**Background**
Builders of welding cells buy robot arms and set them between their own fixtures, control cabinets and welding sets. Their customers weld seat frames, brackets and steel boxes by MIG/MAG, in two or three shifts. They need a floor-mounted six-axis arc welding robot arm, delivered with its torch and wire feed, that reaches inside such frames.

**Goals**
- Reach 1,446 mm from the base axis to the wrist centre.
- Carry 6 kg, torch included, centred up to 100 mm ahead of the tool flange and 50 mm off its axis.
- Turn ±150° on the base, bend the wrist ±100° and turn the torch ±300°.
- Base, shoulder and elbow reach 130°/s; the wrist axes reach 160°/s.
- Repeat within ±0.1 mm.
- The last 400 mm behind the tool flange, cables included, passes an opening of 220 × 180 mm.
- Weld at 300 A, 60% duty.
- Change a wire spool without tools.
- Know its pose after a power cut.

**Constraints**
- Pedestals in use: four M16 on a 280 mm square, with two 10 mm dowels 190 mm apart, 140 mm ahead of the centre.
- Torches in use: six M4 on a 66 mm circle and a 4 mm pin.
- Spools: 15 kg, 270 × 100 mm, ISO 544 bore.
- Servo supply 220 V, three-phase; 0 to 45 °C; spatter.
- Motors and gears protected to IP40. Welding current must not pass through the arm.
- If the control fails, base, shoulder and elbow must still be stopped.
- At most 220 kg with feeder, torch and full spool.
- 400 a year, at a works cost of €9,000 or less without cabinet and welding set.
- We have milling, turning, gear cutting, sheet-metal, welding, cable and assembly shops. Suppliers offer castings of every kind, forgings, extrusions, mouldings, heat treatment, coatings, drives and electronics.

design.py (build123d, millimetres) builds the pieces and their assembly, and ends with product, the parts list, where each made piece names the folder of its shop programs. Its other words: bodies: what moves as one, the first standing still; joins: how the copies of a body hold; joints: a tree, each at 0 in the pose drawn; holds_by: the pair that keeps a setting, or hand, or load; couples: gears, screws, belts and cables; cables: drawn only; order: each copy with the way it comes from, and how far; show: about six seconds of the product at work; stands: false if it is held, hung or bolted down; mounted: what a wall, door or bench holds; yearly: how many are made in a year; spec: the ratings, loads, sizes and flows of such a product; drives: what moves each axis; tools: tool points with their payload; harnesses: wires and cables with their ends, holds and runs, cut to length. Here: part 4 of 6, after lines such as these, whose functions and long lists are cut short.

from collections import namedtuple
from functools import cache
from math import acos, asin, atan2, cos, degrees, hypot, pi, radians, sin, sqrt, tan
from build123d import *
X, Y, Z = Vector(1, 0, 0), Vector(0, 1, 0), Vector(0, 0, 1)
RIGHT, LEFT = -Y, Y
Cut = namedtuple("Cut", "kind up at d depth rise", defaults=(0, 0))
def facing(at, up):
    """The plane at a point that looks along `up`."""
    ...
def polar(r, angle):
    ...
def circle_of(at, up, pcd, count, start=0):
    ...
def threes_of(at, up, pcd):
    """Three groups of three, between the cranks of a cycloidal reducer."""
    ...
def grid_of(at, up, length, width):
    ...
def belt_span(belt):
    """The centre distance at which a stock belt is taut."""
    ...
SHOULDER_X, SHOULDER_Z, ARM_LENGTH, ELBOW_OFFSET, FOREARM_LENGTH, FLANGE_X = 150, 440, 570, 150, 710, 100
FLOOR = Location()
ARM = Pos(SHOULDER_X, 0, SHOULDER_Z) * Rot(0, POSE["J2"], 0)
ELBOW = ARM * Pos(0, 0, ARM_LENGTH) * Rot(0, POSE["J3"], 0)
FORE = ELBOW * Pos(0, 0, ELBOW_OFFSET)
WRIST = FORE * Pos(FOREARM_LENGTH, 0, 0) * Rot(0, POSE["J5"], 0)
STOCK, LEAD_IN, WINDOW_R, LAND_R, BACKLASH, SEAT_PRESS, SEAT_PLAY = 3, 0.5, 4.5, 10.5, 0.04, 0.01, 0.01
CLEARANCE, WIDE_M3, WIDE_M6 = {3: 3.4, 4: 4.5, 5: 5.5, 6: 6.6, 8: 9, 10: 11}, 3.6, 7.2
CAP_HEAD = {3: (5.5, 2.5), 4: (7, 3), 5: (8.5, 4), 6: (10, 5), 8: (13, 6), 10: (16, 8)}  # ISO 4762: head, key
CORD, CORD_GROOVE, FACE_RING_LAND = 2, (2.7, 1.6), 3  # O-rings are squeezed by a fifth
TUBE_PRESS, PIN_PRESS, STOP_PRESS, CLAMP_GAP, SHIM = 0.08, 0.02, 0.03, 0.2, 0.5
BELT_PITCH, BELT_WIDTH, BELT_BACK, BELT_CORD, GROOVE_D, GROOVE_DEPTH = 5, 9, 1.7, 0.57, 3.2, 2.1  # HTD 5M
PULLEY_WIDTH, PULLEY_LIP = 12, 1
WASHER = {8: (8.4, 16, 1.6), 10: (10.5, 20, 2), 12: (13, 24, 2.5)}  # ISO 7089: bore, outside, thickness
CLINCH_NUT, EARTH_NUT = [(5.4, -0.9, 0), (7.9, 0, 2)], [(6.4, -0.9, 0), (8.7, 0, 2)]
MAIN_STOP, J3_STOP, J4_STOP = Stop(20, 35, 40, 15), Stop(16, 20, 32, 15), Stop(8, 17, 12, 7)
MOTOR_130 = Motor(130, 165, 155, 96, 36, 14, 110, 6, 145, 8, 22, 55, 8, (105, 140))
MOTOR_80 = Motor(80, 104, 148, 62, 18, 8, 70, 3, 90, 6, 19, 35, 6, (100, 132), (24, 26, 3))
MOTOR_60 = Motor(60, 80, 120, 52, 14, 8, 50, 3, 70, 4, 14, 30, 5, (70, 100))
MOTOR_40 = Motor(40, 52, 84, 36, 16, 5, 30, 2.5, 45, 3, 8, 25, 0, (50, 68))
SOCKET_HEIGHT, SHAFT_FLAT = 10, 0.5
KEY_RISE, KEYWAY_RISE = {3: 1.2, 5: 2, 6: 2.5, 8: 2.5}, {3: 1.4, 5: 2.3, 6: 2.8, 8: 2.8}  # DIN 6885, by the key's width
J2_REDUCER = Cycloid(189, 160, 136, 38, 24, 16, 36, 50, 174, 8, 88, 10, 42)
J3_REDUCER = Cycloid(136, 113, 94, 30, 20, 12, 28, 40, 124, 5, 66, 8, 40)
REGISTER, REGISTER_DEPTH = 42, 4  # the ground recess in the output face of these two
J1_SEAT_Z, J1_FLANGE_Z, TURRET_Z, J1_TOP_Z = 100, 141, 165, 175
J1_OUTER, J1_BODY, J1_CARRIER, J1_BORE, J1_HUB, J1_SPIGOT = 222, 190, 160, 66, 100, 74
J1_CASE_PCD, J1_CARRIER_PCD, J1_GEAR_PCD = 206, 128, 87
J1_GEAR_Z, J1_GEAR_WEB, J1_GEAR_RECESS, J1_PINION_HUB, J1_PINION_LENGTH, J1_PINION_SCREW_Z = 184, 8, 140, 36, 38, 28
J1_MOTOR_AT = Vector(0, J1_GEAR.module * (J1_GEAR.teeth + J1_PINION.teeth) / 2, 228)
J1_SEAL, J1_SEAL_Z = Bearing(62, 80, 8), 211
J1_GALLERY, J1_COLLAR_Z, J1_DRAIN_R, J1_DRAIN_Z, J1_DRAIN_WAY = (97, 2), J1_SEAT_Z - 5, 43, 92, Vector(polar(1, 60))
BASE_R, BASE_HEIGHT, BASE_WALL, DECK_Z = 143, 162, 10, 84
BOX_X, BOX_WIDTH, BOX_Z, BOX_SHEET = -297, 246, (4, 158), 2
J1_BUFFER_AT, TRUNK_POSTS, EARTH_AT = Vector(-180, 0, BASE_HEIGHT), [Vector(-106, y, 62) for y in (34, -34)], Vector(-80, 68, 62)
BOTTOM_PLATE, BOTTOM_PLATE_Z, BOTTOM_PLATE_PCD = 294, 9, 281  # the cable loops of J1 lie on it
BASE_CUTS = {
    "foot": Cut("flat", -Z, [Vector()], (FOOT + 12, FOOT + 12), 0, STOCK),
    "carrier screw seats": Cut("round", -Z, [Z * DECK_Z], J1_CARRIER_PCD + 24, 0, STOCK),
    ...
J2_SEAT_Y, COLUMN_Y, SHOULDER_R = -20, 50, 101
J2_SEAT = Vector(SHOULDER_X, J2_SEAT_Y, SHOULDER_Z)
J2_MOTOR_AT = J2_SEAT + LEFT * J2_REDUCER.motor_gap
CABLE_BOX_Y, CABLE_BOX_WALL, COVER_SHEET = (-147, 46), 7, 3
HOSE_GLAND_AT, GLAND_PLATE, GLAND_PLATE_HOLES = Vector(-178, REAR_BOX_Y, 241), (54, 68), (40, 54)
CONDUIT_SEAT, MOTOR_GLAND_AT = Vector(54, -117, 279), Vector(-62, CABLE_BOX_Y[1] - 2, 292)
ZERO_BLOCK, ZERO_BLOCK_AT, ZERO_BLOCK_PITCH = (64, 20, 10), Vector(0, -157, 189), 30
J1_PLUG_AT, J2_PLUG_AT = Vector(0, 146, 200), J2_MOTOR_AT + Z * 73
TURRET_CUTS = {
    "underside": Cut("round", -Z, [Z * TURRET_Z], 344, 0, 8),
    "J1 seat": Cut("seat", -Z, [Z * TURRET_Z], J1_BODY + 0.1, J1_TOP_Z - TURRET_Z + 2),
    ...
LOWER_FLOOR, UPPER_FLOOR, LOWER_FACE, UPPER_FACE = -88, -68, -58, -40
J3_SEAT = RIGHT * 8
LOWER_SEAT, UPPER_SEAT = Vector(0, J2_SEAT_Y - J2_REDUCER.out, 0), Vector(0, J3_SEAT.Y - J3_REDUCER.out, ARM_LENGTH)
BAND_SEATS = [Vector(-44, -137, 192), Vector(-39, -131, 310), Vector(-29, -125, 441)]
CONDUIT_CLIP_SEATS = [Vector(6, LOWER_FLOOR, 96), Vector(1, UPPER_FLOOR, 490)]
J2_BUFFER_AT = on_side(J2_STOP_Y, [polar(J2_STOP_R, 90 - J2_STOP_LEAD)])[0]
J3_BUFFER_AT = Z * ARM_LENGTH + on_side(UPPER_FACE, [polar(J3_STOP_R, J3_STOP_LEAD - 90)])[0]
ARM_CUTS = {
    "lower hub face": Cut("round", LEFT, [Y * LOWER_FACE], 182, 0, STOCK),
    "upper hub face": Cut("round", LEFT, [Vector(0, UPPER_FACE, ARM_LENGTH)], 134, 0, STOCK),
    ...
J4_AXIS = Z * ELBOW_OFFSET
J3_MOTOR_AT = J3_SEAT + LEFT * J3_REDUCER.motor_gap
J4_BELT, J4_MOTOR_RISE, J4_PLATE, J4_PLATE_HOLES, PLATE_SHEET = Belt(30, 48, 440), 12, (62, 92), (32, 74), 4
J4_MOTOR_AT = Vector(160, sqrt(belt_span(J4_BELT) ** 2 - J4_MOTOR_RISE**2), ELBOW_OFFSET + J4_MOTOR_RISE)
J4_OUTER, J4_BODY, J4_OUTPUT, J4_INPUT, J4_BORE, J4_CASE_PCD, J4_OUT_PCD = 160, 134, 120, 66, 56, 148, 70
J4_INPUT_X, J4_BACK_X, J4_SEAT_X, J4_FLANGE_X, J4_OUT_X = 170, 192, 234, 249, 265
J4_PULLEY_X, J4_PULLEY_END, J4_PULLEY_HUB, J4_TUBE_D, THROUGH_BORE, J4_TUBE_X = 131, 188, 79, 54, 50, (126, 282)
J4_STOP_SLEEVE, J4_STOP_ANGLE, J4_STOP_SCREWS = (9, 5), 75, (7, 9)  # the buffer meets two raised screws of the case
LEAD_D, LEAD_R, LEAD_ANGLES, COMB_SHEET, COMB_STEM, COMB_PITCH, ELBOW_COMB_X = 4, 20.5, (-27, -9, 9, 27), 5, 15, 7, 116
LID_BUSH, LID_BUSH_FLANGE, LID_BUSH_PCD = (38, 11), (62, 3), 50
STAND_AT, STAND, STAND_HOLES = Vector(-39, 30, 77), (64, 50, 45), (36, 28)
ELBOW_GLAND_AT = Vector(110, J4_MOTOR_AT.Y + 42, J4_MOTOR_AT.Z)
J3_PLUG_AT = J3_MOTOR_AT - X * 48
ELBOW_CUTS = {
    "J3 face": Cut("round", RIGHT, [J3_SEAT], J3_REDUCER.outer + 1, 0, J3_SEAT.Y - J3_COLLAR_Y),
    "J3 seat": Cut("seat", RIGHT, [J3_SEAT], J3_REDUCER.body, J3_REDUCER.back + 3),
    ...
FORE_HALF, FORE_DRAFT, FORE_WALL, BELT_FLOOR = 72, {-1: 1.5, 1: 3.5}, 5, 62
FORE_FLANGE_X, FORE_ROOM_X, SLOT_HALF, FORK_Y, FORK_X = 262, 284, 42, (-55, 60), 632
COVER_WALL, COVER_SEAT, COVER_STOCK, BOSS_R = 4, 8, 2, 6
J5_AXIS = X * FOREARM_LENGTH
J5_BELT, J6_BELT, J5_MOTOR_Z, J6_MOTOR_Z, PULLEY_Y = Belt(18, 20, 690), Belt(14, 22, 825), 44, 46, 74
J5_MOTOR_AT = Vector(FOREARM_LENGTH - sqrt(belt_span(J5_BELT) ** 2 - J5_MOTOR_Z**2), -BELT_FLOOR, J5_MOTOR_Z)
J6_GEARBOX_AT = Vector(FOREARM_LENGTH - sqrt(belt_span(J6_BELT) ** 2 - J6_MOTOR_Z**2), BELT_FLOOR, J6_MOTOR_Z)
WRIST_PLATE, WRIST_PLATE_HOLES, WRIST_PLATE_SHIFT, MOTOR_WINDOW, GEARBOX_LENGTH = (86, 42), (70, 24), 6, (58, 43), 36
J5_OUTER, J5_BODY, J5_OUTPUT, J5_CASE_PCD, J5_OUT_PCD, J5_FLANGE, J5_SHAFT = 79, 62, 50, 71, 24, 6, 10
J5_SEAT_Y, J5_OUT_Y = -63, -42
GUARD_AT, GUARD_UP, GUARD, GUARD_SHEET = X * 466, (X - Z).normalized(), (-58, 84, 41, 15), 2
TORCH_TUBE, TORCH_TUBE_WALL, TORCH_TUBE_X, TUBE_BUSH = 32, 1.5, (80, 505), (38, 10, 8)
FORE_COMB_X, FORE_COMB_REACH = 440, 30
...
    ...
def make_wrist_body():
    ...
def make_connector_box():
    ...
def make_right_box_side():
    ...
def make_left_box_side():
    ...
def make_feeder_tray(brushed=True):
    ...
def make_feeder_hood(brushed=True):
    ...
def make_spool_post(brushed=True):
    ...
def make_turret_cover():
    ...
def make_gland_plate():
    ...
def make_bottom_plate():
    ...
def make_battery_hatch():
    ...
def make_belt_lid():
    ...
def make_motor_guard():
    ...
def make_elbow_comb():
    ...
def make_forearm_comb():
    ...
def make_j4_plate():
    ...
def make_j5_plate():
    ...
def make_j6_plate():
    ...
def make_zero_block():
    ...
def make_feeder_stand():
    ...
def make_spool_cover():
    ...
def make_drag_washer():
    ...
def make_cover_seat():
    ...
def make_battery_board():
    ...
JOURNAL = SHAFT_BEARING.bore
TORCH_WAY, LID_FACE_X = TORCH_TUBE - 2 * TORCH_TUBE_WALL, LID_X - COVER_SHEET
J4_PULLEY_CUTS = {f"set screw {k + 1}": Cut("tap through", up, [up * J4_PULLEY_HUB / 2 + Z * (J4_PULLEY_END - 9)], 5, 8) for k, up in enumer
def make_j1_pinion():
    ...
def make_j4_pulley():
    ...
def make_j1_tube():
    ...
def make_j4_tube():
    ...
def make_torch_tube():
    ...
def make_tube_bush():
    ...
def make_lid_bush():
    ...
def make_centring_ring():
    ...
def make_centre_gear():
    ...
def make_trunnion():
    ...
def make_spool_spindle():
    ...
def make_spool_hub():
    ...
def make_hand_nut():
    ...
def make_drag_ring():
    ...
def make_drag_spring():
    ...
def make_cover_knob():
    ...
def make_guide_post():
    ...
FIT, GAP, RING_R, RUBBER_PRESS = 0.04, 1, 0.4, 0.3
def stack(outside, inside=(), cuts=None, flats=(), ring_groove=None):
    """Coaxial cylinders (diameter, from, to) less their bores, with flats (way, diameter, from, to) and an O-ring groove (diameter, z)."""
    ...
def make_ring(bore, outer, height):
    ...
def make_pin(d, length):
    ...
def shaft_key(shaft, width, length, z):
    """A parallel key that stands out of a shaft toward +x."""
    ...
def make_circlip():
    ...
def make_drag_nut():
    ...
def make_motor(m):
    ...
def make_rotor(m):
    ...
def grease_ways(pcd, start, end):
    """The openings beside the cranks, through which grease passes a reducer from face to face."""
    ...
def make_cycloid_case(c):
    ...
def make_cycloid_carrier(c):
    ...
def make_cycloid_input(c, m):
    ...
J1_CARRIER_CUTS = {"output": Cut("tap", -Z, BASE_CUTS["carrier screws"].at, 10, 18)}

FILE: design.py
J1_HUB_CUTS = {"gear": Cut("tap through", Z, circle_of(Z * J1_GEAR_Z, Z, J1_GEAR_PCD, 6), 5, 10)}
J4_OUTPUT_CUTS = {"output": Cut("tap", Z, circle_of(Z * J4_OUT_X, Z, J4_OUT_PCD, 8, 22.5), 6, 13)}
J5_OUTPUT_CUTS = {"output": Cut("tap through", Z, circle_of(Z * J5_OUT_Y, Z, J5_OUT_PCD, 6, 30), 5, 9.5)}
GEARBOX_CUTS = {name: Cut("tap", up, circle_of(Z * z, Z, MOTOR_40.pcd, 4, 45), 3, 10) for name, up, z in (("front", Z, 0), ("motor", -Z, -GEARBOX_LENGTH))}


def make_j1_case():
    screws = {"flange": Cut("round", Z, TURRET_CUTS["J1 threads"].at, CLEARANCE[8], TURRET_Z - J1_FLANGE_Z)}
    rooms = [(J1_CARRIER + FIT, J1_SEAT_Z, J1_TOP_Z), (J1_CARRIER + 12 + FIT, 124 - FIT, 160 + FIT)]
    return stack([(J1_BODY - FIT, J1_SEAT_Z + 10, J1_TOP_Z), (J1_OUTER, J1_FLANGE_Z, TURRET_Z)], rooms, screws, ring_groove=(J1_BODY, (TURRET_Z + J1_TOP_Z) / 2))


def make_j1_carrier():
    rooms = [(J1_BORE, J1_SEAT_Z, J1_TOP_Z), (78 + FIT, 148, J1_TOP_Z), (86 + FIT, 150 - FIT, 160 + FIT)]
    return stack([(J1_CARRIER - FIT, J1_SEAT_Z, J1_TOP_Z - 3), (J1_CARRIER + 12, 124, 160)], rooms, J1_CARRIER_CUTS | grease_ways(2 * J1_DRAIN_R + 2, J1_SEAT_Z, J1_TOP_Z))


def make_j1_input():
    lengths = [(86, 150, 160), (78, 150, J1_GEAR_Z), (J1_HUB, J1_GEAR_Z - 10, J1_GEAR_Z), (J1_SPIGOT - FIT, J1_GEAR_Z, J1_GEAR_Z + 6)]
    return stack(lengths, [(J1_BORE, 150, J1_GEAR_Z + 6)], J1_HUB_CUTS)


def make_j4_case():
    screws = {"flange": Cut("round", Z, circle_of(Z * J4_FLANGE_X, Z, J4_CASE_PCD, 12, 15), CLEARANCE[5], J4_FLANGE_X - J4_SEAT_X)}
    rooms = [(J4_INPUT + FIT, J4_BACK_X, J4_OUT_X), (104, 203, J4_OUT_X), (J4_OUTPUT + FIT, 236, J4_OUT_X), (J4_OUTPUT + 6 + FIT, 238 - FIT, 250 + FIT)]
    return stack([(J4_BODY - FIT, J4_BACK_X, J4_FLANGE_X + 7), (J4_OUTER, J4_SEAT_X, J4_FLANGE_X)], rooms, screws)

def make_j4_output():
    return stack([(102, 205, 238), (J4_OUTPUT + 6, 238, 250), (J4_OUTPUT - FIT, 238, J4_OUT_X)], [(J4_BORE, 205, J4_OUT_X), (99, 205, 238)], J4_OUTPUT_CUTS)


def make_j4_input():
    flats = [(way, J4_INPUT, J4_INPUT_X, J4_PULLEY_END) for way in (X, Y)]
    return stack([(J4_INPUT - FIT, J4_INPUT_X, 237), (98, 203 + FIT, 221)], [(J4_BORE, J4_INPUT_X, 237)], flats=flats)


def make_j5_case():
    back = J5_SEAT_Y - J5_FLANGE
    screws = {"flange": Cut("round", Z, circle_of(Z * J5_SEAT_Y, Z, J5_CASE_PCD, 8, 22.5), CLEARANCE[3], J5_FLANGE)}
    rooms = [(J5_SHAFT + FIT, back - 3, J5_OUT_Y), (45, -67, J5_OUT_Y), (J5_OUTPUT + FIT, -55, J5_OUT_Y), (J5_OUTPUT + 4 + FIT, -54 - FIT, -49 + FIT)]
    return stack([(J5_BODY - FIT, back, J5_OUT_Y - 4), (J5_OUTER, back, J5_SEAT_Y), (30, back - 3, back)], rooms, screws)


def make_j5_output():
    return stack([(44, -66, -54), (J5_OUTPUT + 4, -54, -49), (J5_OUTPUT - FIT, -54, J5_OUT_Y)], [(42, -66, -55)], J5_OUTPUT_CUTS)


def make_j5_input():
    end = -PULLEY_Y - PULLEY_WIDTH
    return stack([(J5_SHAFT - FIT / 2, end, -55 - FIT), (41, -67 + FIT, -60)], flats=[(X, J5_SHAFT, end, -PULLEY_Y)])


def make_gearbox_case():
    m = MOTOR_40
    with BuildPart() as case:
        with BuildSketch():
            Rectangle(m.frame, m.frame)
            Circle(m.corner / 2, mode=Mode.INTERSECT)
        extrude(amount=-GEARBOX_LENGTH)
        add(rod(m.pilot - FIT, 0, m.spigot))
        add([rod(m.shaft + FIT, -4, m.spigot), rod(30, -26 - FIT, -3 + FIT), rod(16 + FIT, -GEARBOX_LENGTH, -20), rod(m.pilot, -GEARBOX_LENGTH, 3 - GEARBOX_LENGTH)], mode=Mode.SUBTRACT)
        machine(GEARBOX_CUTS)
    return case.part


def make_gearbox_output():
    with BuildPart() as shaft:
        add(stack([(29, -8, -3), (MOTOR_40.shaft - FIT / 2, -3, MOTOR_40.reach)]))
        add(shaft_key(MOTOR_40.shaft, PULLEY_KEY[0], 16, MOTOR_40.reach - 9))
    return shaft.part


def make_gearbox_input():
    return stack([(16, 4 - GEARBOX_LENGTH, -8 - FIT), (24, -26, -18)], [(MOTOR_40.shaft - FIT / 2, -GEARBOX_LENGTH, MOTOR_40.reach - GEARBOX_LENGTH)])


@cache
def make_pulley(teeth, bore, key, flanges):
    """Its set screw stands opposite the keyway. With one flange, the belt slides on from the side."""
    d, lips = pulley_d(teeth), [(0, PULLEY_LIP), (PULLEY_WIDTH - PULLEY_LIP, PULLEY_WIDTH)][:flanges]
    with BuildPart() as pulley:
        add(stack([(d, 0, PULLEY_WIDTH), *((d + 3, *lip) for lip in lips)], [(bore, 0, PULLEY_WIDTH)]))
        extrude(belt_grooves(teeth, PULLEY_LIP), PULLEY_WIDTH - flanges * PULLEY_LIP, mode=Mode.SUBTRACT)
        if key:
            Box(bore / 2 + KEYWAY_RISE[key], key, PULLEY_WIDTH, align=(Align.MAX, Align.CENTER, Align.MIN), mode=Mode.SUBTRACT)
        machine(pulley_cuts(teeth, bore))
    return pulley.part


def pulley_cuts(teeth, bore):
    return {"set screw": Cut("tap through", X, [Vector(pulley_d(teeth) / 2, 0, PULLEY_WIDTH / 2)], 4, (pulley_d(teeth) - bore) / 2)}


def make_belt(belt):
    wheels = [(0, 0, pulley_d(belt.driver) / 2), (belt_span(belt), 0, pulley_d(belt.driven) / 2)]
    with BuildPart() as band:  # its teeth are left off
        with BuildSketch(Plane.XY.offset((PULLEY_WIDTH - BELT_WIDTH) / 2)):
            add(Face(outline(wheels, -BELT_BACK), [outline(wheels)]))
        extrude(amount=BELT_WIDTH)
    return band.part


MITRE_CUTS = {"pin hole": Cut("round", X, [Vector(MITRE_HUB / 2, 0, MITRE_PIN_Z)], MITRE_PIN[0] - PIN_PRESS, MITRE_HUB)}


@cache
def make_mitre_gear():
    """Its cone's apex is the origin."""
    m, r = MITRE_MODULE, MITRE_MODULE * MITRE_TEETH / 2
    cone, out = r * sqrt(2), Vector(1, 0, -1).normalized()
    toe = 1 - MITRE_FACE / cone
    tip, root = (Vector(r, 0, r) + out * h for h in (m, -1.6 * m))
    flank = [(-1.25 * m, 0.53 * m), (-0.6 * m, 0.59 * m), (0, 0.8 * m), (0.55 * m, 1.08 * m), (1.1 * m, 1.43 * m)]
    gap = [Vector(r, w * side, r) + out * h for side in (1, -1) for h, w in flank[::side]]
    with BuildPart() as gear:
        add(turned([(JOURNAL / 2, root.Z * toe), (root.X * toe, root.Z * toe), (tip.X * toe, tip.Z * toe), (MITRE_TIP / 2, tip.Z * MITRE_TIP / 2 / tip.X),
                    *((d / 2, 2 * r - d / 2) for d in (MITRE_TIP, MITRE_HUB)), (MITRE_HUB / 2, MITRE_BACK - 0.5), (COLLAR_D / 2, MITRE_BACK - 0.5), (COLLAR_D / 2, MITRE_BACK), (JOURNAL / 2, MITRE_BACK)]))
        with PolarLocations(0, MITRE_TEETH, 180 / MITRE_TEETH):
            add(Solid.make_loft([Wire.make_polygon([p * f for p in gap]) for f in (toe - 0.05, 1.05)], ruled=True), mode=Mode.SUBTRACT)
        machine(MITRE_CUTS)
    return gear.part


def race_d(bearing):
    return bearing.bore + (0.32 if bearing.bore < 30 else 0.45) * (bearing.outer - bearing.bore)


@cache
def make_inner_ring(bearing):
    r, race = bearing.bore / 2, race_d(bearing) / 2
    return turned([(r, 0, RING_R), (race, 0), (race, bearing.width), (r, bearing.width, RING_R)]).clean()


@cache
def make_outer_ring(bearing):
    r, race = bearing.outer / 2, (race_d(bearing) + FIT) / 2
    return turned([(race, 0), (r, 0, RING_R), (r, bearing.width, RING_R), (race, bearing.width)]).clean()


def make_lip_seal(seal):
    lip, rim, w = seal.bore / 2, (seal.outer + RUBBER_PRESS) / 2, seal.width  # the sprung lip is drawn as it lies on its shaft
    return turned([(lip, 0), (lip + 1.5, 0), (lip + 1.5, w - 1.5), (rim - 1.5, w - 1.5), (rim - 1.5, 0), (rim, 0), (rim, w), (lip + 0.5, w), (lip, w / 2)]).clean()


def make_end_cap():
    return stack([(EAR_BORE + RUBBER_PRESS, 0, 5)], [(EAR_BORE - 3, 1.5, 5)])


@cache
def make_o_ring(bore):
    with BuildPart() as ring:
        Torus((bore + CORD) / 2, CORD / 2)
    return ring.part


@cache
def make_screw(standard, d, length):
    head, key = CAP_HEAD[d]
    height = {"ISO4762": d, "ISO7380": 0.55 * d, "ISO4026": 0}[standard]
    with BuildPart() as screw:
        add(turned([(0, -length), (0.4 * d, -length), (d / 2, 0.1 * d - length), (d / 2, 0), (0, 0)]))
        if standard == "ISO4762":
            add(turned([(0, 0), (head / 2, 0), (head / 2, 0.9 * d), (head / 2 - 0.1 * d, d), (0, d)]))
        elif standard == "ISO7380":
            add(turned([(0, 0), (0.95 * d, 0), (0.95 * d, 0.1 * d), (0.7 * d, 0.42 * d, 0.8 * d), (0.39 * d, height), (0, height)]))
        with BuildSketch(Plane.XY.offset(height)):
            RegularPolygon({"ISO4762": key, "ISO7380": (d + 1) / 2, "ISO4026": d / 2}[standard] / 2, 6, major_radius=False)
        extrude(amount=-0.55 * (height or d), mode=Mode.SUBTRACT)
    return screw.part


def hexagon_fitting(thread_d, stub, outer, length, bores=()):
    """A threaded stub below z = 0, a hexagon and a round nose."""
    with BuildPart() as fitting:
        with BuildSketch():
            RegularPolygon(outer / 2, 6, major_radius=False)
            Circle(0.55 * outer, mode=Mode.INTERSECT)
        extrude(amount=4)
        add(turned([(0, -stub), (thread_d / 2, -stub), (thread_d / 2, 0), (outer / 2 - 0.5, 0), (outer / 2 - 0.5, length, 2), (0, length)]))
        for bore in bores:
            add(rod(*bore), mode=Mode.SUBTRACT)
    return fitting.part


@cache
def make_gland(g):
    return hexagon_fitting(g.thread, g.stub, g.outer, g.length, [(g.thread - 5, -g.stub, 3), (g.bore, 3, g.length)])


def make_guide_coupling():
    with BuildPart() as coupling:
        add(make_gland(GUIDE_COUPLING))
        add(turned([(0, GUIDE_D / 2 + 1), (2, GUIDE_D / 2 + 1), (2, 22), (4, 22), (4, 28, 1), (0, 28)], Z * (GUIDE_COUPLING.length - 6), Vector(polar(1, 140))))  # thumb screw
    return coupling.part


def make_earth_stud():
    """Its toothed flange seats on bare metal; the ring lug lies on its hexagon, under a nut."""
    with BuildPart() as stud:
        with BuildSketch(Plane.XY, Plane.XY.offset(EARTH_HEXAGON + 1)):
            RegularPolygon(4, 6, major_radius=False)
        extrude(amount=EARTH_HEXAGON)
        add([rod(11, 0, 1), rod(5, -8, 2 * EARTH_HEXAGON + 3)])
    return stud.part


@cache
def make_grease_nipple():
    return hexagon_fitting(8, 6, 9, 11)


def make_inlet(name, bore):
    d = INLETS[name][1]
    with BuildPart() as inlet:
        add(hexagon_fitting(d, INLET_STUB, d + 7, 22, [(bore, 4, 22)]))
        if name in INLET_KEYS:
            with BuildSketch(), PolarLocations(d / 2, INLET_KEYS[name]):
                Rectangle(2 * INLET_KEY[0], INLET_KEY[1])
            extrude(amount=CLAMP_GAP - BOX_SHEET)
    return inlet.part


@cache
def make_inlet_nut(d):
    with BuildPart() as nut:
        with BuildSketch():
            RegularPolygon(d / 2 + 2, 6, major_radius=False)
            Circle(d / 2, mode=Mode.SUBTRACT)
        extrude(amount=4)
    return nut.part


@cache
def make_panel_socket():
    with BuildPart() as socket:
        with BuildSketch():
            RectangleRounded(*PANEL_SOCKET, 4)
            with GridLocations(*PANEL_HOLES, 2, 2):
                Circle(CLEARANCE[4] / 2, mode=Mode.SUBTRACT)
        extrude(amount=4)
        with BuildSketch():
            RectangleRounded(PANEL_SOCKET[0], PANEL_WINDOW[1] + 8, 5)
        extrude(amount=28)
        with BuildSketch(Plane.XY.offset(16)):
            RectangleRounded(*PANEL_WINDOW, 3)
        extrude(amount=12, mode=Mode.SUBTRACT)
        with BuildSketch():
            RectangleRounded(PANEL_WINDOW[0] - 1, PANEL_WINDOW[1] - 1, WINDOW_R)
        extrude(amount=-INLET_STUB)
    return socket.part


@cache
def make_clip(c):
    """A P-clip: its screw stands on the origin, the bundle runs along y."""
    with BuildPart() as clip:
        with BuildSketch(Plane.XZ):
            with Locations((c.screw + 1, 0)):
                Rectangle(c.reach + c.screw + 1, CLIP_WALL, align=(Align.MAX, Align.MIN))
            with Locations((-c.reach, c.height)):
                Circle(c.bore / 2 + CLIP_WALL)
                Rectangle(c.bore / 2, c.height, align=(Align.CENTER, Align.MAX))
                Circle(c.bore / 2, mode=Mode.SUBTRACT)
        extrude(amount=c.width / 2, both=True)
        Hole(CLEARANCE[c.screw] / 2)
    return clip.part


@cache
def make_buffer(stop):
    return make_ring(stop.pin - RUBBER_PRESS, stop.sleeve, stop.height)


def make_spool():
    flanges = [(SPOOL_D, 0, 4), (SPOOL_D - 8, 0, SPOOL_WIDTH), (SPOOL_D, SPOOL_WIDTH - 4, SPOOL_WIDTH)]
    windows = {name: Cut("round", up, circle_of(Z * z, Z, 115, 8), 26, 40) for name, up, z in (("inner", -Z, 0), ("outer", Z, SPOOL_WIDTH))}
    return stack(flanges, [(SPOOL_BORE, 0, SPOOL_WIDTH)], windows | {"driving hole": Cut("round", -Z, [DRIVE_PIN_AT], 11, 20)})


def make_shock_sensor():
    with BuildPart() as sensor:
        add(turned([(0, SENSOR[0][1]), *SENSOR, (0, TORCH_X[1])]))
        add([rod(*bore) for bore in (*SENSOR_BUSH, (TORCH_THREAD, CORE_END, TORCH_X[1]))], mode=Mode.SUBTRACT)
        with Locations(Z * (SENSOR_X + SENSOR_FLANGE)), PolarLocations(SENSOR_PCD / 2, 3, 30):
            add([rod(CLEARANCE[5], -SENSOR_FLANGE, 0), rod(9.5, 0, 60)], mode=Mode.SUBTRACT)
        add([rod(4, 43, 47, Z * x, SENSOR_SETTERS[0]) for x in SENSOR_SETTERS[1:]], mode=Mode.SUBTRACT)
    return sensor.part


SWIVEL = [(SWIVEL_D, TORCH_SOCKET_X, SWIVEL_END), (SWIVEL_D + 4, SWIVEL_END - 6, SWIVEL_END)]
SWIVEL_CUTS = {"socket": Cut("tap through", -Z, [Z * TORCH_SOCKET_X], TORCH_PLUG.thread, TORCH_PLUG.stub + 3)}
FEEDER_CUTS = {"torch socket": SWIVEL_CUTS["socket"]._replace(up=X, at=[FEEDER_OUTLET])}


def make_sensor_bush():
    return stack(SENSOR_BUSH, [*((d + FIT, start - FIT, end + FIT) for d, start, end in SWIVEL), (CORE_D, SWIVEL_END, CORE_END)])


def make_sensor_core():
    with BuildPart() as core:
        add(stack([(CORE_D, SWIVEL_END + FIT, CORE_END)], [(TORCH_PLUG.bore, SWIVEL_END, CORE_END), (PLUG_NOSE, PLUG_X[0] - GAP, CORE_END)]))
        with Locations((PLUG_D / 2, 0, CORE_END)):
            Box(NECK_KEY / 2 - CLAMP_GAP, NECK_KEY - 2 * FIT, 6, align=(Align.MAX, Align.CENTER, Align.MIN))
    return core.part


def make_power_swivel():
    """The half of the rotary joint that stays with the wrist: its forked arm reaches back to the arresting pin, so that J6 doesn't twist the cable."""
    pin_x, r = WRIST_CUTS["arresting pin"].at[0].X, THROUGH_BORE / 2 - GAP
    with BuildPart() as swivel:
        with BuildSketch(Plane.XY.offset(TORCH_SOCKET_X)):
            Circle(r)
            Circle(r - 3, mode=Mode.SUBTRACT)
            Rectangle(r, 18, align=(Align.MAX, Align.CENTER), mode=Mode.INTERSECT)
        extrude(amount=pin_x - 5 - TORCH_SOCKET_X)
        with Locations((-r, 0, pin_x)):
            Box(10, ARRESTING_PIN[0] + 0.1, 10, mode=Mode.SUBTRACT)
        add(stack([(2 * r, TORCH_SOCKET_X, TORCH_SOCKET_X + 4), *SWIVEL], [(TORCH_PLUG.bore, TORCH_SOCKET_X, SWIVEL_END)], SWIVEL_CUTS))
    return swivel.part


def make_wire_feeder():
    wire = Vector(-172, 0, ELBOW_OFFSET)
    with BuildPart() as feeder:
        with Locations(FEEDER_AT):
            Box(*FEEDER_FOOT, align=(Align.CENTER, Align.CENTER, Align.MIN))
            with GridLocations(*FEEDER_HOLES, 2, 2):
                Hole(CLEARANCE[4] / 2)
        # Roll plate, four rolls, pressure arm and its knob
        with Locations(wire + Vector(0, 17, 16)):
            Box(104, 14, 104)
        add([rod(30, -8, 10, at, Y) for at in grid_of(wire, Y, 44, 31)])
        with Locations(wire + Vector(-12, 44, -34)):
            Box(80, 42, 20)
        add(turned([(0, -50), (8, -50, 2), (8, -22), (13, -22), (13, 0), (0, 0)], TRAY_CUTS["knob hole"].at[0]))
        # Disc motor with encoder and socket
        add([rod(d, 24, end, Vector(wire.X - 10, 0, FEEDER_SOCKET.Z), Y) for d, end in ((104, 68), (40, 80))])
        add(rod(16, -12, 0, FEEDER_SOCKET, X))
        # Inlet guide and the power block with the torch socket
        add(rod(GUIDE_COUPLING.thread, WIRE_INLET.X + GUIDE_COUPLING.stub + GAP - wire.X, -40, wire, X))
        with Locations(wire + Vector(-46, 3, 0)):
            Box(12, 22, 16)
        with Locations(FEEDER_OUTLET + Z * 13):
            Box(36, 29, 54, align=(Align.MAX, Align.CENTER, Align.CENTER))
        with Locations(FEEDER_GAS + Y * 3):
            Box(10, 18, 12, align=(Align.MAX, Align.CENTER, Align.CENTER))
        add(rod(2, -130, 80, wire, X), mode=Mode.SUBTRACT)
        machine(FEEDER_CUTS)
    return feeder.part


def make_gas_valve():
    with BuildPart() as valve:
        with BuildSketch():
            RectangleRounded(VALVE_HOLES + 10, VALVE[1], 3)
            with PolarLocations(VALVE_HOLES / 2, 2):
                Circle(CLEARANCE[4] / 2, mode=Mode.SUBTRACT)
        extrude(amount=FEEDER_FOOT[2])
        Box(*VALVE, align=(Align.CENTER, Align.CENTER, Align.MIN))
        add(rod(10, -VALVE[0] / 2 - 1, VALVE[0] / 2 + 1, Z * VALVE_PORT_Z, X))
    return valve.part


# ---- Where things go


def on(frame, at, up, turn=0):
    """The place of a piece whose z looks along `up` from a point of a link."""
    return frame * facing(at, up).location * Rot(0, 0, turn)


def point(frame, *at):
    return (frame * Pos(*at)).position


def way(frame, direction):
    return point(frame, Vector(direction).normalized()) - frame.position


def belt_place(frame, driver, driven, up):
    return frame * Plane(driver, x_dir=(driven - driver) - up * (driven - driver).dot(up), z_dir=up).location


def dowel(hole, size, k=0):
    return on(FLOOR, hole.at[k] - hole.up * hole.depth, hole.up) * make_pin(*size)


def stop_pin(place, stop):
    return place * Pos(0, 0, -stop.depth) * make_pin(stop.pin, stop.depth + stop.height)


def face_ring(frame, groove):
    return on(frame, groove.at[0] - groove.up * groove.depth / 2, groove.up) * make_o_ring(groove.d)


ORIGIN = Vector()
J1_MOTOR, J2_MOTOR, J3_MOTOR = on(FLOOR, J1_MOTOR_AT, -Z, 180), on(FLOOR, J2_MOTOR_AT, RIGHT, 180), on(ELBOW, J3_MOTOR_AT, RIGHT, 90)
J4_MOTOR, J5_MOTOR, J6_GEARBOX = on(ELBOW, J4_MOTOR_AT, -X, -90), on(FORE, J5_MOTOR_AT, RIGHT), on(FORE, J6_GEARBOX_AT, LEFT)
J6_MOTOR = J6_GEARBOX * Pos(0, 0, -GEARBOX_LENGTH) * Rot(0, 0, 90)
J1_PINION_PLACE = on(FLOOR, Vector(0, J1_MOTOR_AT.Y, J1_GEAR_Z - 1), Z, 180)
J2_UNIT, J3_UNIT, J4_UNIT, J5_UNIT = on(FLOOR, J2_SEAT, RIGHT, 180), on(ELBOW, J3_SEAT, RIGHT, 90), on(FORE, ORIGIN, X), on(FORE, J5_AXIS, Y)
ACROSS, ALONG, PINION_LINE, NOZZLE_LINE = on(WRIST, ORIGIN, Y), on(WRIST, ORIGIN, X), on(WRIST, PINION_AXIS, X), on(NOZZLE, ORIGIN, X)
CROSS_LINE = ACROSS * Rot(0, 0, 180 / MITRE_TEETH)
MITRES = [PINION_LINE, CROSS_LINE * Pos(0, 0, PINION_Y)]
SLEEVE_PLACE, HALF_TURN = on(WRIST, SLEEVE_AXIS, X, 90), Rot(0, 0, 180)
PULLEYS = {  # teeth, bore, key, flanges; place
    "J4 motor": ((J4_BELT.driver, MOTOR_60.shaft, MOTOR_60.key, 2), J4_MOTOR * Pos(0, 0, J4_MOTOR_AT.X - J4_PULLEY_X - PULLEY_WIDTH) * HALF_TURN),
    "J5 motor": ((J5_BELT.driver, MOTOR_40.shaft, 0, 2), J5_MOTOR * Pos(0, 0, PULLEY_Y - BELT_FLOOR)),
    "J5": ((J5_BELT.driven, J5_SHAFT, 0, 1), on(FORE, J5_AXIS + RIGHT * PULLEY_Y, RIGHT)),
    "J6 motor": ((J6_BELT.driver, MOTOR_40.shaft, PULLEY_KEY[0], 2), J6_GEARBOX * Pos(0, 0, PULLEY_Y - BELT_FLOOR) * HALF_TURN),
    "J6": ((J6_BELT.driven, JOURNAL, PULLEY_KEY[0], 1), CROSS_LINE * Pos(0, 0, PULLEY_Y)),
}
SPOOL_PLACE = on(FLOOR, SPOOL_AT, Y)
SPRING_TOP, COVER_PLACE = SPOOL_PLACE * Pos(0, 0, DRAG_SPRING_Z + DRAG_SPRING["fitted_length"]), SPOOL_PLACE * Pos(0, 0, COVER_SHOULDER_Z + COVER_DISC[1])
J2_WASHERS = [on(ARM, at, RIGHT) for at in threes_of(Y * LOWER_FLOOR, RIGHT, J2_REDUCER.out_pcd)]
J3_WASHERS = [on(ARM, at, RIGHT) for at in threes_of(Vector(0, UPPER_FLOOR, ARM_LENGTH), RIGHT, J3_REDUCER.out_pcd)]
GLAND_PLATE_PLACE = on(FLOOR, HOSE_GLAND_AT, RIGHT)
HOSE_GLAND_PLACE = GLAND_PLATE_PLACE * Pos(0, 0, PLATE_SHEET)
CONDUIT_GLANDS = [on(FLOOR, CONDUIT_SEAT, X), on(ELBOW, ELBOW_CONDUIT_SEAT, RIGHT)]
LEAD_GLANDS = [on(FLOOR, MOTOR_GLAND_AT, LEFT), on(ELBOW, ELBOW_GLAND_AT, LEFT)]
CONDUIT_CLIPS = [on(ARM, at, RIGHT) for at in CONDUIT_CLIP_SEATS]
HOSE_BANDS = [*(on(ARM, at, RIGHT, -3) for at in BAND_SEATS), on(ELBOW, LID_BAND_AT, -X, -90), *(on(FLOOR, at, -Z, turn) for at, turn in zip(TRUNK_POSTS, (-90, 90)))]
COMBS = {"Elbow comb": J4_UNIT * Pos(0, 0, ELBOW_COMB_X - COMB_SHEET), "Forearm comb": J4_UNIT * Pos(0, 0, FORE_COMB_X)}
NIPPLES = [on(FLOOR, J1_PLUG_AT, LEFT), on(FLOOR, J2_PLUG_AT, LEFT), on(ELBOW, J3_PLUG_AT, LEFT)]
BUFFERS, J3_BUFFER, J4_BUFFER = [on(FLOOR, J1_BUFFER_AT, Z), on(ARM, J2_BUFFER_AT, LEFT)], on(ARM, J3_BUFFER_AT, LEFT), on(FORE, FORE_CUTS["stop pin"].at[0], -X)


def pulley(name):
    size, place = PULLEYS[name]
    return place * make_pulley(*size)


def heads(frame, cut, grip):
    """Screws in a row of tapped holes, through a grip of that thickness."""
    return [on(frame, at + cut.up * grip, cut.up) for at in cut.at]


def set_screw(place, r, z, length, up=X):
    """A set screw whose tip bears at the radius r."""
    return on(place, up * (r + length) + Z * z, up)


J4_CASE_HEADS = heads(ELBOW, ELBOW_CUTS["J4 threads"], J4_FLANGE_X - J4_SEAT_X)
CAP, BUTTON, SET = "ISO4762", "ISO7380", "ISO4026"
LOCKED = [(SET, 4, 4), (SET, 4, 12), (SET, 5, 6), (SET, 6, 6), (SET, 8, 8), (CAP, 5, 16), (CAP, 6, 20), (CAP, 8, 25)]  # precoated: some of each size turn with a shaft, or seal a hole into a gear room
SCREWS = {  # standard, thread, length; body; places
    "J1 carrier": ((CAP, 10, 30), "base", heads(FLOOR, J1_CARRIER_CUTS["output"], J1_SEAT_Z - DECK_Z)),
    "box": ((BUTTON, 5, 12), "base", [p for side in ("right", "left") for p in heads(FLOOR, BASE_CUTS[f"{side} box threads"], BOX_SHEET)]),
    "trunk bands": ((BUTTON, 4, 10), "base", heads(FLOOR, BASE_CUTS["band threads"], CLIP_WALL)),
    "bottom plate": ((BUTTON, 4, 10), "base", heads(FLOOR, BASE_CUTS["plate threads"], BOX_SHEET)),
    "sockets": ((BUTTON, 4, 10), "base", [on(FLOOR, at - X * 4, -X) for at in SOCKET_SCREWS]),
    "hatch": ((BUTTON, 4, 6), "base", [on(FLOOR, at - X * BOX_SHEET, -X) for at in HATCH_SCREWS]),
    "board": ((CAP, 3, 8), "base", [Pos(at) for at in grid_of(BOARD_AT + Z * BOARD[2], Z, *BOARD_HOLES)]),
    "J1 case": ((CAP, 8, 40), "turret", heads(FLOOR, TURRET_CUTS["J1 threads"], TURRET_Z - J1_FLANGE_Z)),
    "centre gear": ((CAP, 5, 16), "centre gear", heads(FLOOR, J1_HUB_CUTS["gear"], J1_GEAR_WEB)),
    "J1 motor": ((CAP, 6, 20), "turret", heads(FLOOR, TURRET_CUTS["J1 motor threads"], MOTOR_80.flange)),
    "J2 case": ((CAP, 8, 30), "turret", heads(FLOOR, TURRET_CUTS["J2 threads"], J2_REDUCER.flange)),
    "J2 motor": ((CAP, 8, 25), "turret", heads(FLOOR, TURRET_CUTS["J2 motor threads"], MOTOR_130.flange)),
    "turret cover": ((BUTTON, 4, 10), "turret", heads(FLOOR, TURRET_CUTS["cover threads"], COVER_SHEET)),
    "gland plate": ((BUTTON, 4, 10), "turret", heads(FLOOR, TURRET_CUTS["plate threads"], PLATE_SHEET)),
    "zero block": ((CAP, 5, 16), "turret", heads(FLOOR, TURRET_CUTS["zero block threads"], ZERO_BLOCK[2])),
    "post": ((CAP, 8, 20), "turret", heads(FLOOR, TURRET_CUTS["post threads"], POST_SHEET)),
    "spool spindle": ((CAP, 6, 20), "turret", heads(SPOOL_PLACE, SPOOL_SPINDLE_CUTS["threads"], POST_SHEET)),
    "drive pin": ((CAP, 6, 8), "spool", heads(SPOOL_PLACE, SPOOL_HUB_CUTS["drive pin"], 0)),
    "guide post": ((CAP, 8, 20), "turret", heads(on(FLOOR, GUIDE_AT, Y), GUIDE_CUTS["thread"], POST_SHEET)),
    "J2 carrier": ((CAP, 10, 35), "lower arm", [place * Pos(0, 0, WASHER[10][2]) for place in J2_WASHERS]),
    "J3 carrier": ((CAP, 8, 35), "lower arm", [place * Pos(0, 0, WASHER[8][2]) for place in J3_WASHERS]),
    "conduit clips": ((BUTTON, 5, 12), "lower arm", heads(ARM, ARM_CUTS["clip threads"], CLIP_WALL)),
    "bands": ((BUTTON, 4, 10), "lower arm", heads(ARM, ARM_CUTS["band threads"], CLIP_WALL)),
    "J3 case": ((CAP, 5, 25), "elbow", heads(ELBOW, ELBOW_CUTS["J3 threads"], J3_REDUCER.flange)),
    "J3 motor": ((CAP, 6, 20), "elbow", heads(ELBOW, ELBOW_CUTS["J3 motor threads"], MOTOR_80.flange)),
    "J4 case": ((CAP, 5, 25), "elbow", [place for k, place in enumerate(J4_CASE_HEADS) if k not in J4_STOP_SCREWS]),
    "J4 stops": ((CAP, 5, 30), "elbow", [J4_CASE_HEADS[k] * Pos(0, 0, J4_STOP_SLEEVE[1]) for k in J4_STOP_SCREWS]),
    "J4 motor": ((CAP, 4, 12), "elbow", heads(J4_MOTOR, J4_PLATE_CUTS["motor threads"], MOTOR_60.flange)),
    "J4 plate": ((CAP, 4, 12), "elbow", heads(ELBOW, ELBOW_CUTS["plate threads"], PLATE_SHEET)),
    "lid": ((BUTTON, 4, 10), "elbow", heads(ELBOW, ELBOW_CUTS["lid threads"], COVER_SHEET)),
    "lid band": ((BUTTON, 4, 6), "elbow", heads(ELBOW, LID_CUTS["band thread"], CLIP_WALL)),
    "lid bush": ((BUTTON, 4, 6), "elbow", heads(ELBOW, LID_CUTS["bush threads"], LID_BUSH_FLANGE[1])),
    "elbow comb": ((CAP, 3, 12), "elbow", heads(ELBOW, ELBOW_CUTS["comb threads"], COMB_SHEET)),
    "elbow cover": ((CAP, 4, 16), "elbow", heads(ELBOW, ELBOW_CUTS["cover threads"], COVER_SEAT)),
    "stand": ((CAP, 6, 60), "elbow", heads(ELBOW, ELBOW_CUTS["stand threads"], STAND[2] + TRAY_SHEET)),

    "feeder": ((BUTTON, 4, 10), "elbow", heads(ELBOW, TRAY_CUTS["feeder threads"], FEEDER_FOOT[2])),
    "valve": ((BUTTON, 4, 10), "elbow", heads(ELBOW, TRAY_CUTS["valve threads"], FEEDER_FOOT[2])),
    "hood": ((BUTTON, 4, 6), "elbow", [p for side in ("right", "left") for p in heads(ELBOW, TRAY_CUTS[f"{side} hood threads"], HOOD_SHEET)]),
    "J4 output": ((CAP, 6, 30), "forearm", heads(J4_UNIT, J4_OUTPUT_CUTS["output"], FORE_ROOM_X - J4_OUT_X)),
    "J5 case": ((CAP, 3, 12), "forearm", heads(FORE, FORE_CUTS["J5 threads"], J5_FLANGE)),
    "J5 motor": ((CAP, 3, 8), "forearm", heads(J5_MOTOR, J5_PLATE_CUTS["motor threads"], MOTOR_40.flange)),
    "J5 plate": ((CAP, 4, 12), "forearm", heads(FORE, FORE_CUTS["J5 plate threads"], PLATE_SHEET)),
    "J6 motor": ((CAP, 3, 12), "forearm", heads(J6_GEARBOX, GEARBOX_CUTS["motor"], MOTOR_40.flange)),
    "J6 gearbox": ((CAP, 3, 12), "forearm", heads(J6_GEARBOX, GEARBOX_CUTS["front"], PLATE_SHEET)),
    "J6 plate": ((CAP, 4, 12), "forearm", heads(FORE, FORE_CUTS["J6 plate threads"], PLATE_SHEET)),
    "forearm comb": ((CAP, 3, 12), "forearm", heads(FORE, FORE_CUTS["comb threads"], COMB_SHEET)),
    "guard": ((CAP, 4, 12), "forearm", heads(FORE, FORE_CUTS["guard threads"], GUARD_SHEET)),
    "right cover": ((CAP, 4, 16), "forearm", heads(FORE, FORE_CUTS["right cover threads"], COVER_SEAT)),
    "left cover": ((CAP, 4, 16), "forearm", heads(FORE, FORE_CUTS["left cover threads"], COVER_SEAT)),
    "J5 output": ((CAP, 5, 20), "wrist", heads(ACROSS, J5_OUTPUT_CUTS["output"], J5_SCREW_Y - J5_OUT_Y)),
    "trunnion": ((CAP, 4, 20), "wrist", heads(WRIST, WRIST_CUTS["trunnion threads"], TRUNNION_GRIP)),
    "sleeve": ((SET, 4, 12), "wrist", [on(WRIST, Vector(at.X, at.Y, ECCENTRIC + SLEEVE_FLAT + 12), Z) for at in WRIST_CUTS["sleeve screws"].at]),
    "retainer": ((CAP, 3, 12), "wrist", heads(WRIST, WRIST_CUTS["retainer threads"], 4.5 + CLAMP_GAP)),
    "flange": ((CAP, 4, 16), "flange", heads(ALONG, SPINDLE_CUTS["threads"], 7.5 + CLAMP_GAP)),
    "insulator": ((CAP, 4, 16), "flange", heads(ALONG, FLANGE_CUTS["tool threads"], 10)),
    "sensor": ((CAP, 5, 25), "flange", heads(ALONG, INSULATOR_CUTS["sensor threads"], SENSOR_FLANGE)),
    "torch port": ((BUTTON, 4, 6), "flange", heads(ALONG, TORCH_BODY_CUTS["port"], 0)),
    "J1 drain": ((SET, 8, 8), "base", heads(FLOOR, BASE_CUTS["J1 drain thread"], -0.5)),
    "hub drains": ((SET, 8, 8), "lower arm", heads(ARM, ARM_CUTS["hub drains"], 0)),
    "J6 grease": ((SET, 6, 6), "wrist", [p for port in ("inlet", "drain") for p in heads(WRIST, WRIST_CUTS[f"grease {port}"], -0.5)]),
    "wire guide": ((SET, 5, 6), "turret", [on(FLOOR, GUIDE_AT + Y * (GUIDE_EYE + GUIDE_D / 2 + 6), Y)]),
    "liner": ((SET, 3, 6), "flange", [set_screw(NOZZLE_LINE, LINER[0] / 2 - LINER_PLAY, LINER_SCREW_X, 6)]),
    "J1 pinion": ((SET, 5, 6), "J1 rotor", [set_screw(J1_PINION_PLACE, MOTOR_80.shaft / 2 + KEY_RISE[MOTOR_80.key], J1_PINION_SCREW_Z, 6)]),
    "J4 pulley": ((SET, 5, 6), "J4 input", [set_screw(J4_UNIT, J4_INPUT / 2 - SHAFT_FLAT, cut.at[0].Z, 6, cut.up) for cut in J4_PULLEY_CUTS.values()]),
    **{f"{name} pulley": ((SET, 4, 4), body, [set_screw(place, bore / 2 - (FIT / 4 if key else SHAFT_FLAT), PULLEY_WIDTH / 2, 4)])
       for (name, ((_, bore, key, _), place)), body in zip(PULLEYS.items(), ("J4 rotor", "J5 rotor", "J5 input", "gearbox shaft", "cross shaft"))},
}


def screw_name(size):
    return f"{ {CAP: 'Cap', BUTTON: 'Button', SET: 'Set'}[size[0]] } screw M{size[1]}x{size[2]}" + " with thread lock" * (size in LOCKED)


def screws_of(*size):
    return [place * make_screw(*size) for own, _, places in SCREWS.values() if own == size for place in places]


def screw_copies(use):
    size, _, places = SCREWS[use]
    before = sum(len(SCREWS[other][2]) for other in list(SCREWS)[: list(SCREWS).index(use)] if SCREWS[other][0] == size)
    return [f"{screw_name(size)}-{before + k + 1}" for k in range(len(places))]


if __name__ == "__main__":
    assembly = Compound(children=[
        FLOOR * make_base(),  # Base-1
        FLOOR * make_connector_box(),  # Connector box-1
        FLOOR * make_right_box_side(),  # Right box side-1
        FLOOR * make_left_box_side(),  # Left box side-1
        on(FLOOR, Z * BOTTOM_PLATE_Z, -Z) * make_bottom_plate(),  # Bottom plate-1
        *[on(FLOOR, at + X * BOX_SHEET, X) * stack(CLINCH_NUT, [(4, -1, 2)]) for at in BOX_CUTS["nut holes"].at],  # Clinch nut
        on(FLOOR, HATCH_AT, -X) * make_battery_hatch(),  # Battery hatch-1
        Pos(BOARD_AT) * make_battery_board(),  # Battery board-1
        *[Pos(at) * stack([(SPACER[0], 0, SPACER[1])], [(3, 0, SPACER[1])]) for at in BOX_CUTS["spacer holes"].at],  # Board spacer
        *[on(FLOOR, at, -X) * make_panel_socket() for at in (POWER_AT, SIGNAL_AT)],  # Panel socket
        on(FLOOR, INLETS["weld"][0], -X) * make_inlet("weld", 13),  # Weld socket-1
        on(FLOOR, INLETS["feeder"][0], -X) * make_inlet("feeder", 20),  # Feeder socket-1
        on(FLOOR, INLETS["gas"][0], -X) * make_inlet("gas", 8),  # Gas inlet-1
        *[on(FLOOR, INLETS[name][0] + X * BOX_SHEET, X) * make_inlet_nut(INLETS[name][1]) for name in ("weld", "feeder")],  # Socket nut
        on(FLOOR, INLETS["gas"][0] + X * BOX_SHEET, X) * make_inlet_nut(INLETS["gas"][1]),  # Gas inlet nut-1
        *[place * make_buffer(MAIN_STOP) for place in BUFFERS],  # Stop buffer
        *[stop_pin(place, MAIN_STOP) for place in BUFFERS],  # Buffer pin
        J3_BUFFER * make_buffer(J3_STOP),  # J3 buffer-1
        stop_pin(J3_BUFFER, J3_STOP),  # J3 buffer pin-1
        *[on(FLOOR, at, up) * make_earth_stud() for at, up in ((EARTH_AT, -Z), (BOX_EARTH_AT, RIGHT))],  # Earth stud
        on(FLOOR, BOX_EARTH_AT + LEFT * BOX_SHEET, LEFT) * stack(EARTH_NUT, [(5, -1, 2)]),  # Earth nut-1
        FLOOR * make_j1_tube(),  # J1 cable tube-1
        face_ring(FLOOR, BASE_CUTS["carrier groove"]),  # Carrier O-ring-1
        FLOOR * make_j1_carrier(),  # J1 reducer carrier-1
        FLOOR * make_j1_case(),  # J1 reducer case-1
        FLOOR * make_j1_input(),  # J1 reducer input-1
        Pos(0, 0, (TURRET_Z + J1_TOP_Z) / 2) * make_o_ring(J1_BODY - 3),  # J1 O-ring-1
        Pos(0, 0, J1_SEAL_Z) * make_lip_seal(J1_SEAL),  # J1 lip seal-1
        Pos(0, 0, J1_GEAR_Z) * make_centre_gear(),  # Centre gear-1
        J1_PINION_PLACE * make_j1_pinion(),  # J1 pinion-1
        *[place * make_motor(MOTOR_80) for place in (J1_MOTOR, J3_MOTOR)],  # Motor 80
        *[place * make_rotor(MOTOR_80) for place in (J1_MOTOR, J3_MOTOR)],  # Rotor 80
        *[face_ring(frame, groove) for frame, groove in ((FLOOR, TURRET_CUTS["J1 motor groove"]), (ELBOW, ELBOW_CUTS["J3 motor groove"]))],  # Motor 80 O-ring
        FLOOR * make_turret(),  # Turret-1
        FLOOR * make_turret_cover(),  # Turret cover-1
        GLAND_PLATE_PLACE * make_gland_plate(),  # Gland plate-1
        HOSE_GLAND_PLACE * make_gland(HOSE_GLAND),  # Hose gland-1
        *[place * make_gland(CONDUIT_GLAND) for place in CONDUIT_GLANDS],  # Conduit gland
        *[place * make_gland(LEAD_GLAND) for place in LEAD_GLANDS],  # Lead gland
        *[place * make_grease_nipple() for place in NIPPLES],  # Grease nipple
        on(FLOOR, ZERO_BLOCK_AT, RIGHT) * make_zero_block(),  # Zero block-1
        FLOOR * make_spool_post(),  # Spool post-1
        SPOOL_PLACE * make_spool_spindle(),  # Spool spindle-1
        SPOOL_PLACE * make_spool_hub(),  # Spool hub-1
        SPOOL_PLACE * Pos(0, 0, CIRCLIP_Z) * make_circlip(),  # Circlip-1
        SPOOL_PLACE * make_spool(),  # Wire spool-1
        SPOOL_PLACE * make_hand_nut(),  # Hand nut-1
        SPOOL_PLACE * Pos(0, 0, DRAG_RING_Z) * make_drag_ring(),  # Drag ring-1
        SPOOL_PLACE * Pos(0, 0, DRAG_SPRING_Z - DRAG_WASHER) * make_drag_washer(),  # Drag washer-1
        SPOOL_PLACE * Pos(0, 0, DRAG_SPRING_Z) * make_drag_spring(),  # Drag spring-1
        SPRING_TOP * make_ring(*WASHER[12]),  # Washer M12-1
        SPRING_TOP * Pos(0, 0, WASHER[12][2]) * make_drag_nut(),  # Drag nut-1
        SPOOL_PLACE * Pos(0, 0, COVER_SHOULDER_Z) * make_cover_seat(),  # Cover seat-1
        COVER_PLACE * Rot(0, 0, WIRE_SLOT_ANGLE) * make_spool_cover(),  # Spool cover-1
        COVER_PLACE * Pos(0, 0, SPOOL_COVER_SHEET) * make_cover_knob(),  # Cover knob-1
        on(FLOOR, GUIDE_AT, Y) * make_guide_post(),  # Guide post-1
        J2_MOTOR * make_motor(MOTOR_130),  # Motor 130-1
        J2_MOTOR * make_rotor(MOTOR_130),  # Rotor 130-1
        face_ring(FLOOR, TURRET_CUTS["J2 motor groove"]),  # Motor 130 O-ring-1
        J2_UNIT * make_cycloid_case(J2_REDUCER),  # J2 reducer case-1
        on(ARM, Y * J2_SEAT_Y, RIGHT) * make_cycloid_carrier(J2_REDUCER),  # J2 reducer carrier-1
        J2_UNIT * make_cycloid_input(J2_REDUCER, MOTOR_130),  # J2 reducer input-1
        J2_UNIT * Pos(0, 0, -J2_REDUCER.back / 2) * make_o_ring(J2_REDUCER.body - 3),  # J2 O-ring-1
        ARM * make_lower_arm(),  # Lower arm-1
        *[on(ARM, at + RIGHT * REGISTER_DEPTH, LEFT) * make_centring_ring() for at in (LOWER_SEAT, UPPER_SEAT)],  # Centring ring
        *[face_ring(ARM, ARM_CUTS[f"{axis} hub groove"]) for axis in ("J2", "J3")],  # Hub O-ring
        *[place * make_ring(*WASHER[10]) for place in J2_WASHERS],  # Washer M10
        *[place * make_ring(*WASHER[8]) for place in J3_WASHERS],  # Washer M8
        *[place * make_clip(CONDUIT_CLIP) for place in CONDUIT_CLIPS],  # Conduit clip
        *[place * make_clip(HOSE_BAND) for place in HOSE_BANDS],  # Hose band
        J3_UNIT * make_cycloid_case(J3_REDUCER),  # J3 reducer case-1
        on(ARM, J3_SEAT + Z * ARM_LENGTH, RIGHT) * make_cycloid_carrier(J3_REDUCER),  # J3 reducer carrier-1
        J3_UNIT * make_cycloid_input(J3_REDUCER, MOTOR_80),  # J3 reducer input-1
        J3_UNIT * Pos(0, 0, -J3_REDUCER.back / 2) * make_o_ring(J3_REDUCER.body - 3),  # J3 O-ring-1
        ELBOW * make_elbow_housing(),  # Elbow housing-1
        ELBOW * make_elbow_cover(),  # Elbow cover-1
        ELBOW * make_belt_lid(),  # Belt lid-1
        on(FORE, X * LID_FACE_X, -X) * make_lid_bush(),  # Lid bush-1
        COMBS["Elbow comb"] * make_elbow_comb(),  # Elbow comb-1
        on(ELBOW, WIRE_INLET, -X) * make_guide_coupling(),  # Guide coupling-1
        ELBOW * Pos(STAND_AT) * make_feeder_stand(),  # Feeder stand-1
        ELBOW * make_feeder_tray(),  # Feeder tray-1
        ELBOW * make_feeder_hood(),  # Feeder hood-1
        ELBOW * make_wire_feeder(),  # Wire feeder-1
        ELBOW * Pos(VALVE_AT) * make_gas_valve(),  # Gas valve-1
        J4_MOTOR * make_motor(MOTOR_60),  # Motor 60-1
        J4_MOTOR * make_rotor(MOTOR_60),  # Rotor 60-1
        on(ELBOW, J4_MOTOR_AT, -X) * make_j4_plate(),  # J4 tension plate-1
        pulley("J4 motor"),  # J4 motor pulley-1
        belt_place(ELBOW, Vector(J4_PULLEY_X, J4_MOTOR_AT.Y, J4_MOTOR_AT.Z), J4_AXIS, X) * make_belt(J4_BELT),  # J4 belt-1
        J4_UNIT * make_j4_pulley(),  # J4 pulley-1
        J4_UNIT * make_j4_case(),  # J4 reducer case-1
        J4_UNIT * make_j4_output(),  # J4 flexspline-1
        J4_UNIT * make_j4_input(),  # J4 wave generator-1
        J4_UNIT * make_j4_tube(),  # J4 cable tube-1
        *[J4_CASE_HEADS[k] * stack([(J4_STOP_SLEEVE[0], 0, J4_STOP_SLEEVE[1])], [(5.3, 0, J4_STOP_SLEEVE[1])]) for k in J4_STOP_SCREWS],  # Stop sleeve
        stop_pin(J4_BUFFER, J4_STOP),  # Stop pin-1
        J4_BUFFER * make_buffer(J4_STOP),  # J4 buffer-1
        FORE * make_forearm(),  # Forearm-1
        FORE * make_right_cover(),  # Right cover-1
        FORE * make_left_cover(),  # Left cover-1
        COMBS["Forearm comb"] * make_forearm_comb(),  # Forearm comb-1
        on(FORE, GUARD_AT, GUARD_UP) * make_motor_guard(),  # Motor guard-1
        J4_UNIT * make_torch_tube(),  # Torch tube-1
        J4_UNIT * Pos(0, 0, TORCH_TUBE_X[1]) * make_tube_bush(),  # Tube bush-1
        *[place * make_motor(MOTOR_40) for place in (J5_MOTOR, J6_MOTOR)],  # Motor 40
        *[place * make_rotor(MOTOR_40) for place in (J5_MOTOR, J6_MOTOR)],  # Rotor 40
        J5_MOTOR * make_j5_plate(),  # J5 tension plate-1
        pulley("J5 motor"),  # J5 motor pulley-1
        belt_place(FORE, Vector(J5_MOTOR_AT.X, -PULLEY_Y, J5_MOTOR_Z), J5_AXIS, RIGHT) * make_belt(J5_BELT),  # J5 belt-1
        pulley("J5"),  # J5 pulley-1
        J5_UNIT * make_j5_case(),  # J5 reducer case-1
        ACROSS * make_j5_output(),  # J5 flexspline-1
        J5_UNIT * make_j5_input(),  # J5 wave generator-1
        J6_GEARBOX * make_gearbox_case(),  # J6 gearbox case-1
        J6_GEARBOX * make_gearbox_input(),  # J6 gearbox sun-1
        J6_GEARBOX * make_gearbox_output(),  # J6 gearbox shaft-1
        J6_GEARBOX * make_j6_plate(),  # J6 tension plate-1
        pulley("J6 motor"),  # J6 motor pulley-1
        belt_place(FORE, Vector(J6_GEARBOX_AT.X, PULLEY_Y, J6_MOTOR_Z), J5_AXIS, LEFT) * make_belt(J6_BELT),  # J6 belt-1
        pulley("J6"),  # J6 pulley-1
        WRIST * make_wrist_body(),  # Wrist body-1
        ACROSS * make_trunnion(),  # Trunnion-1
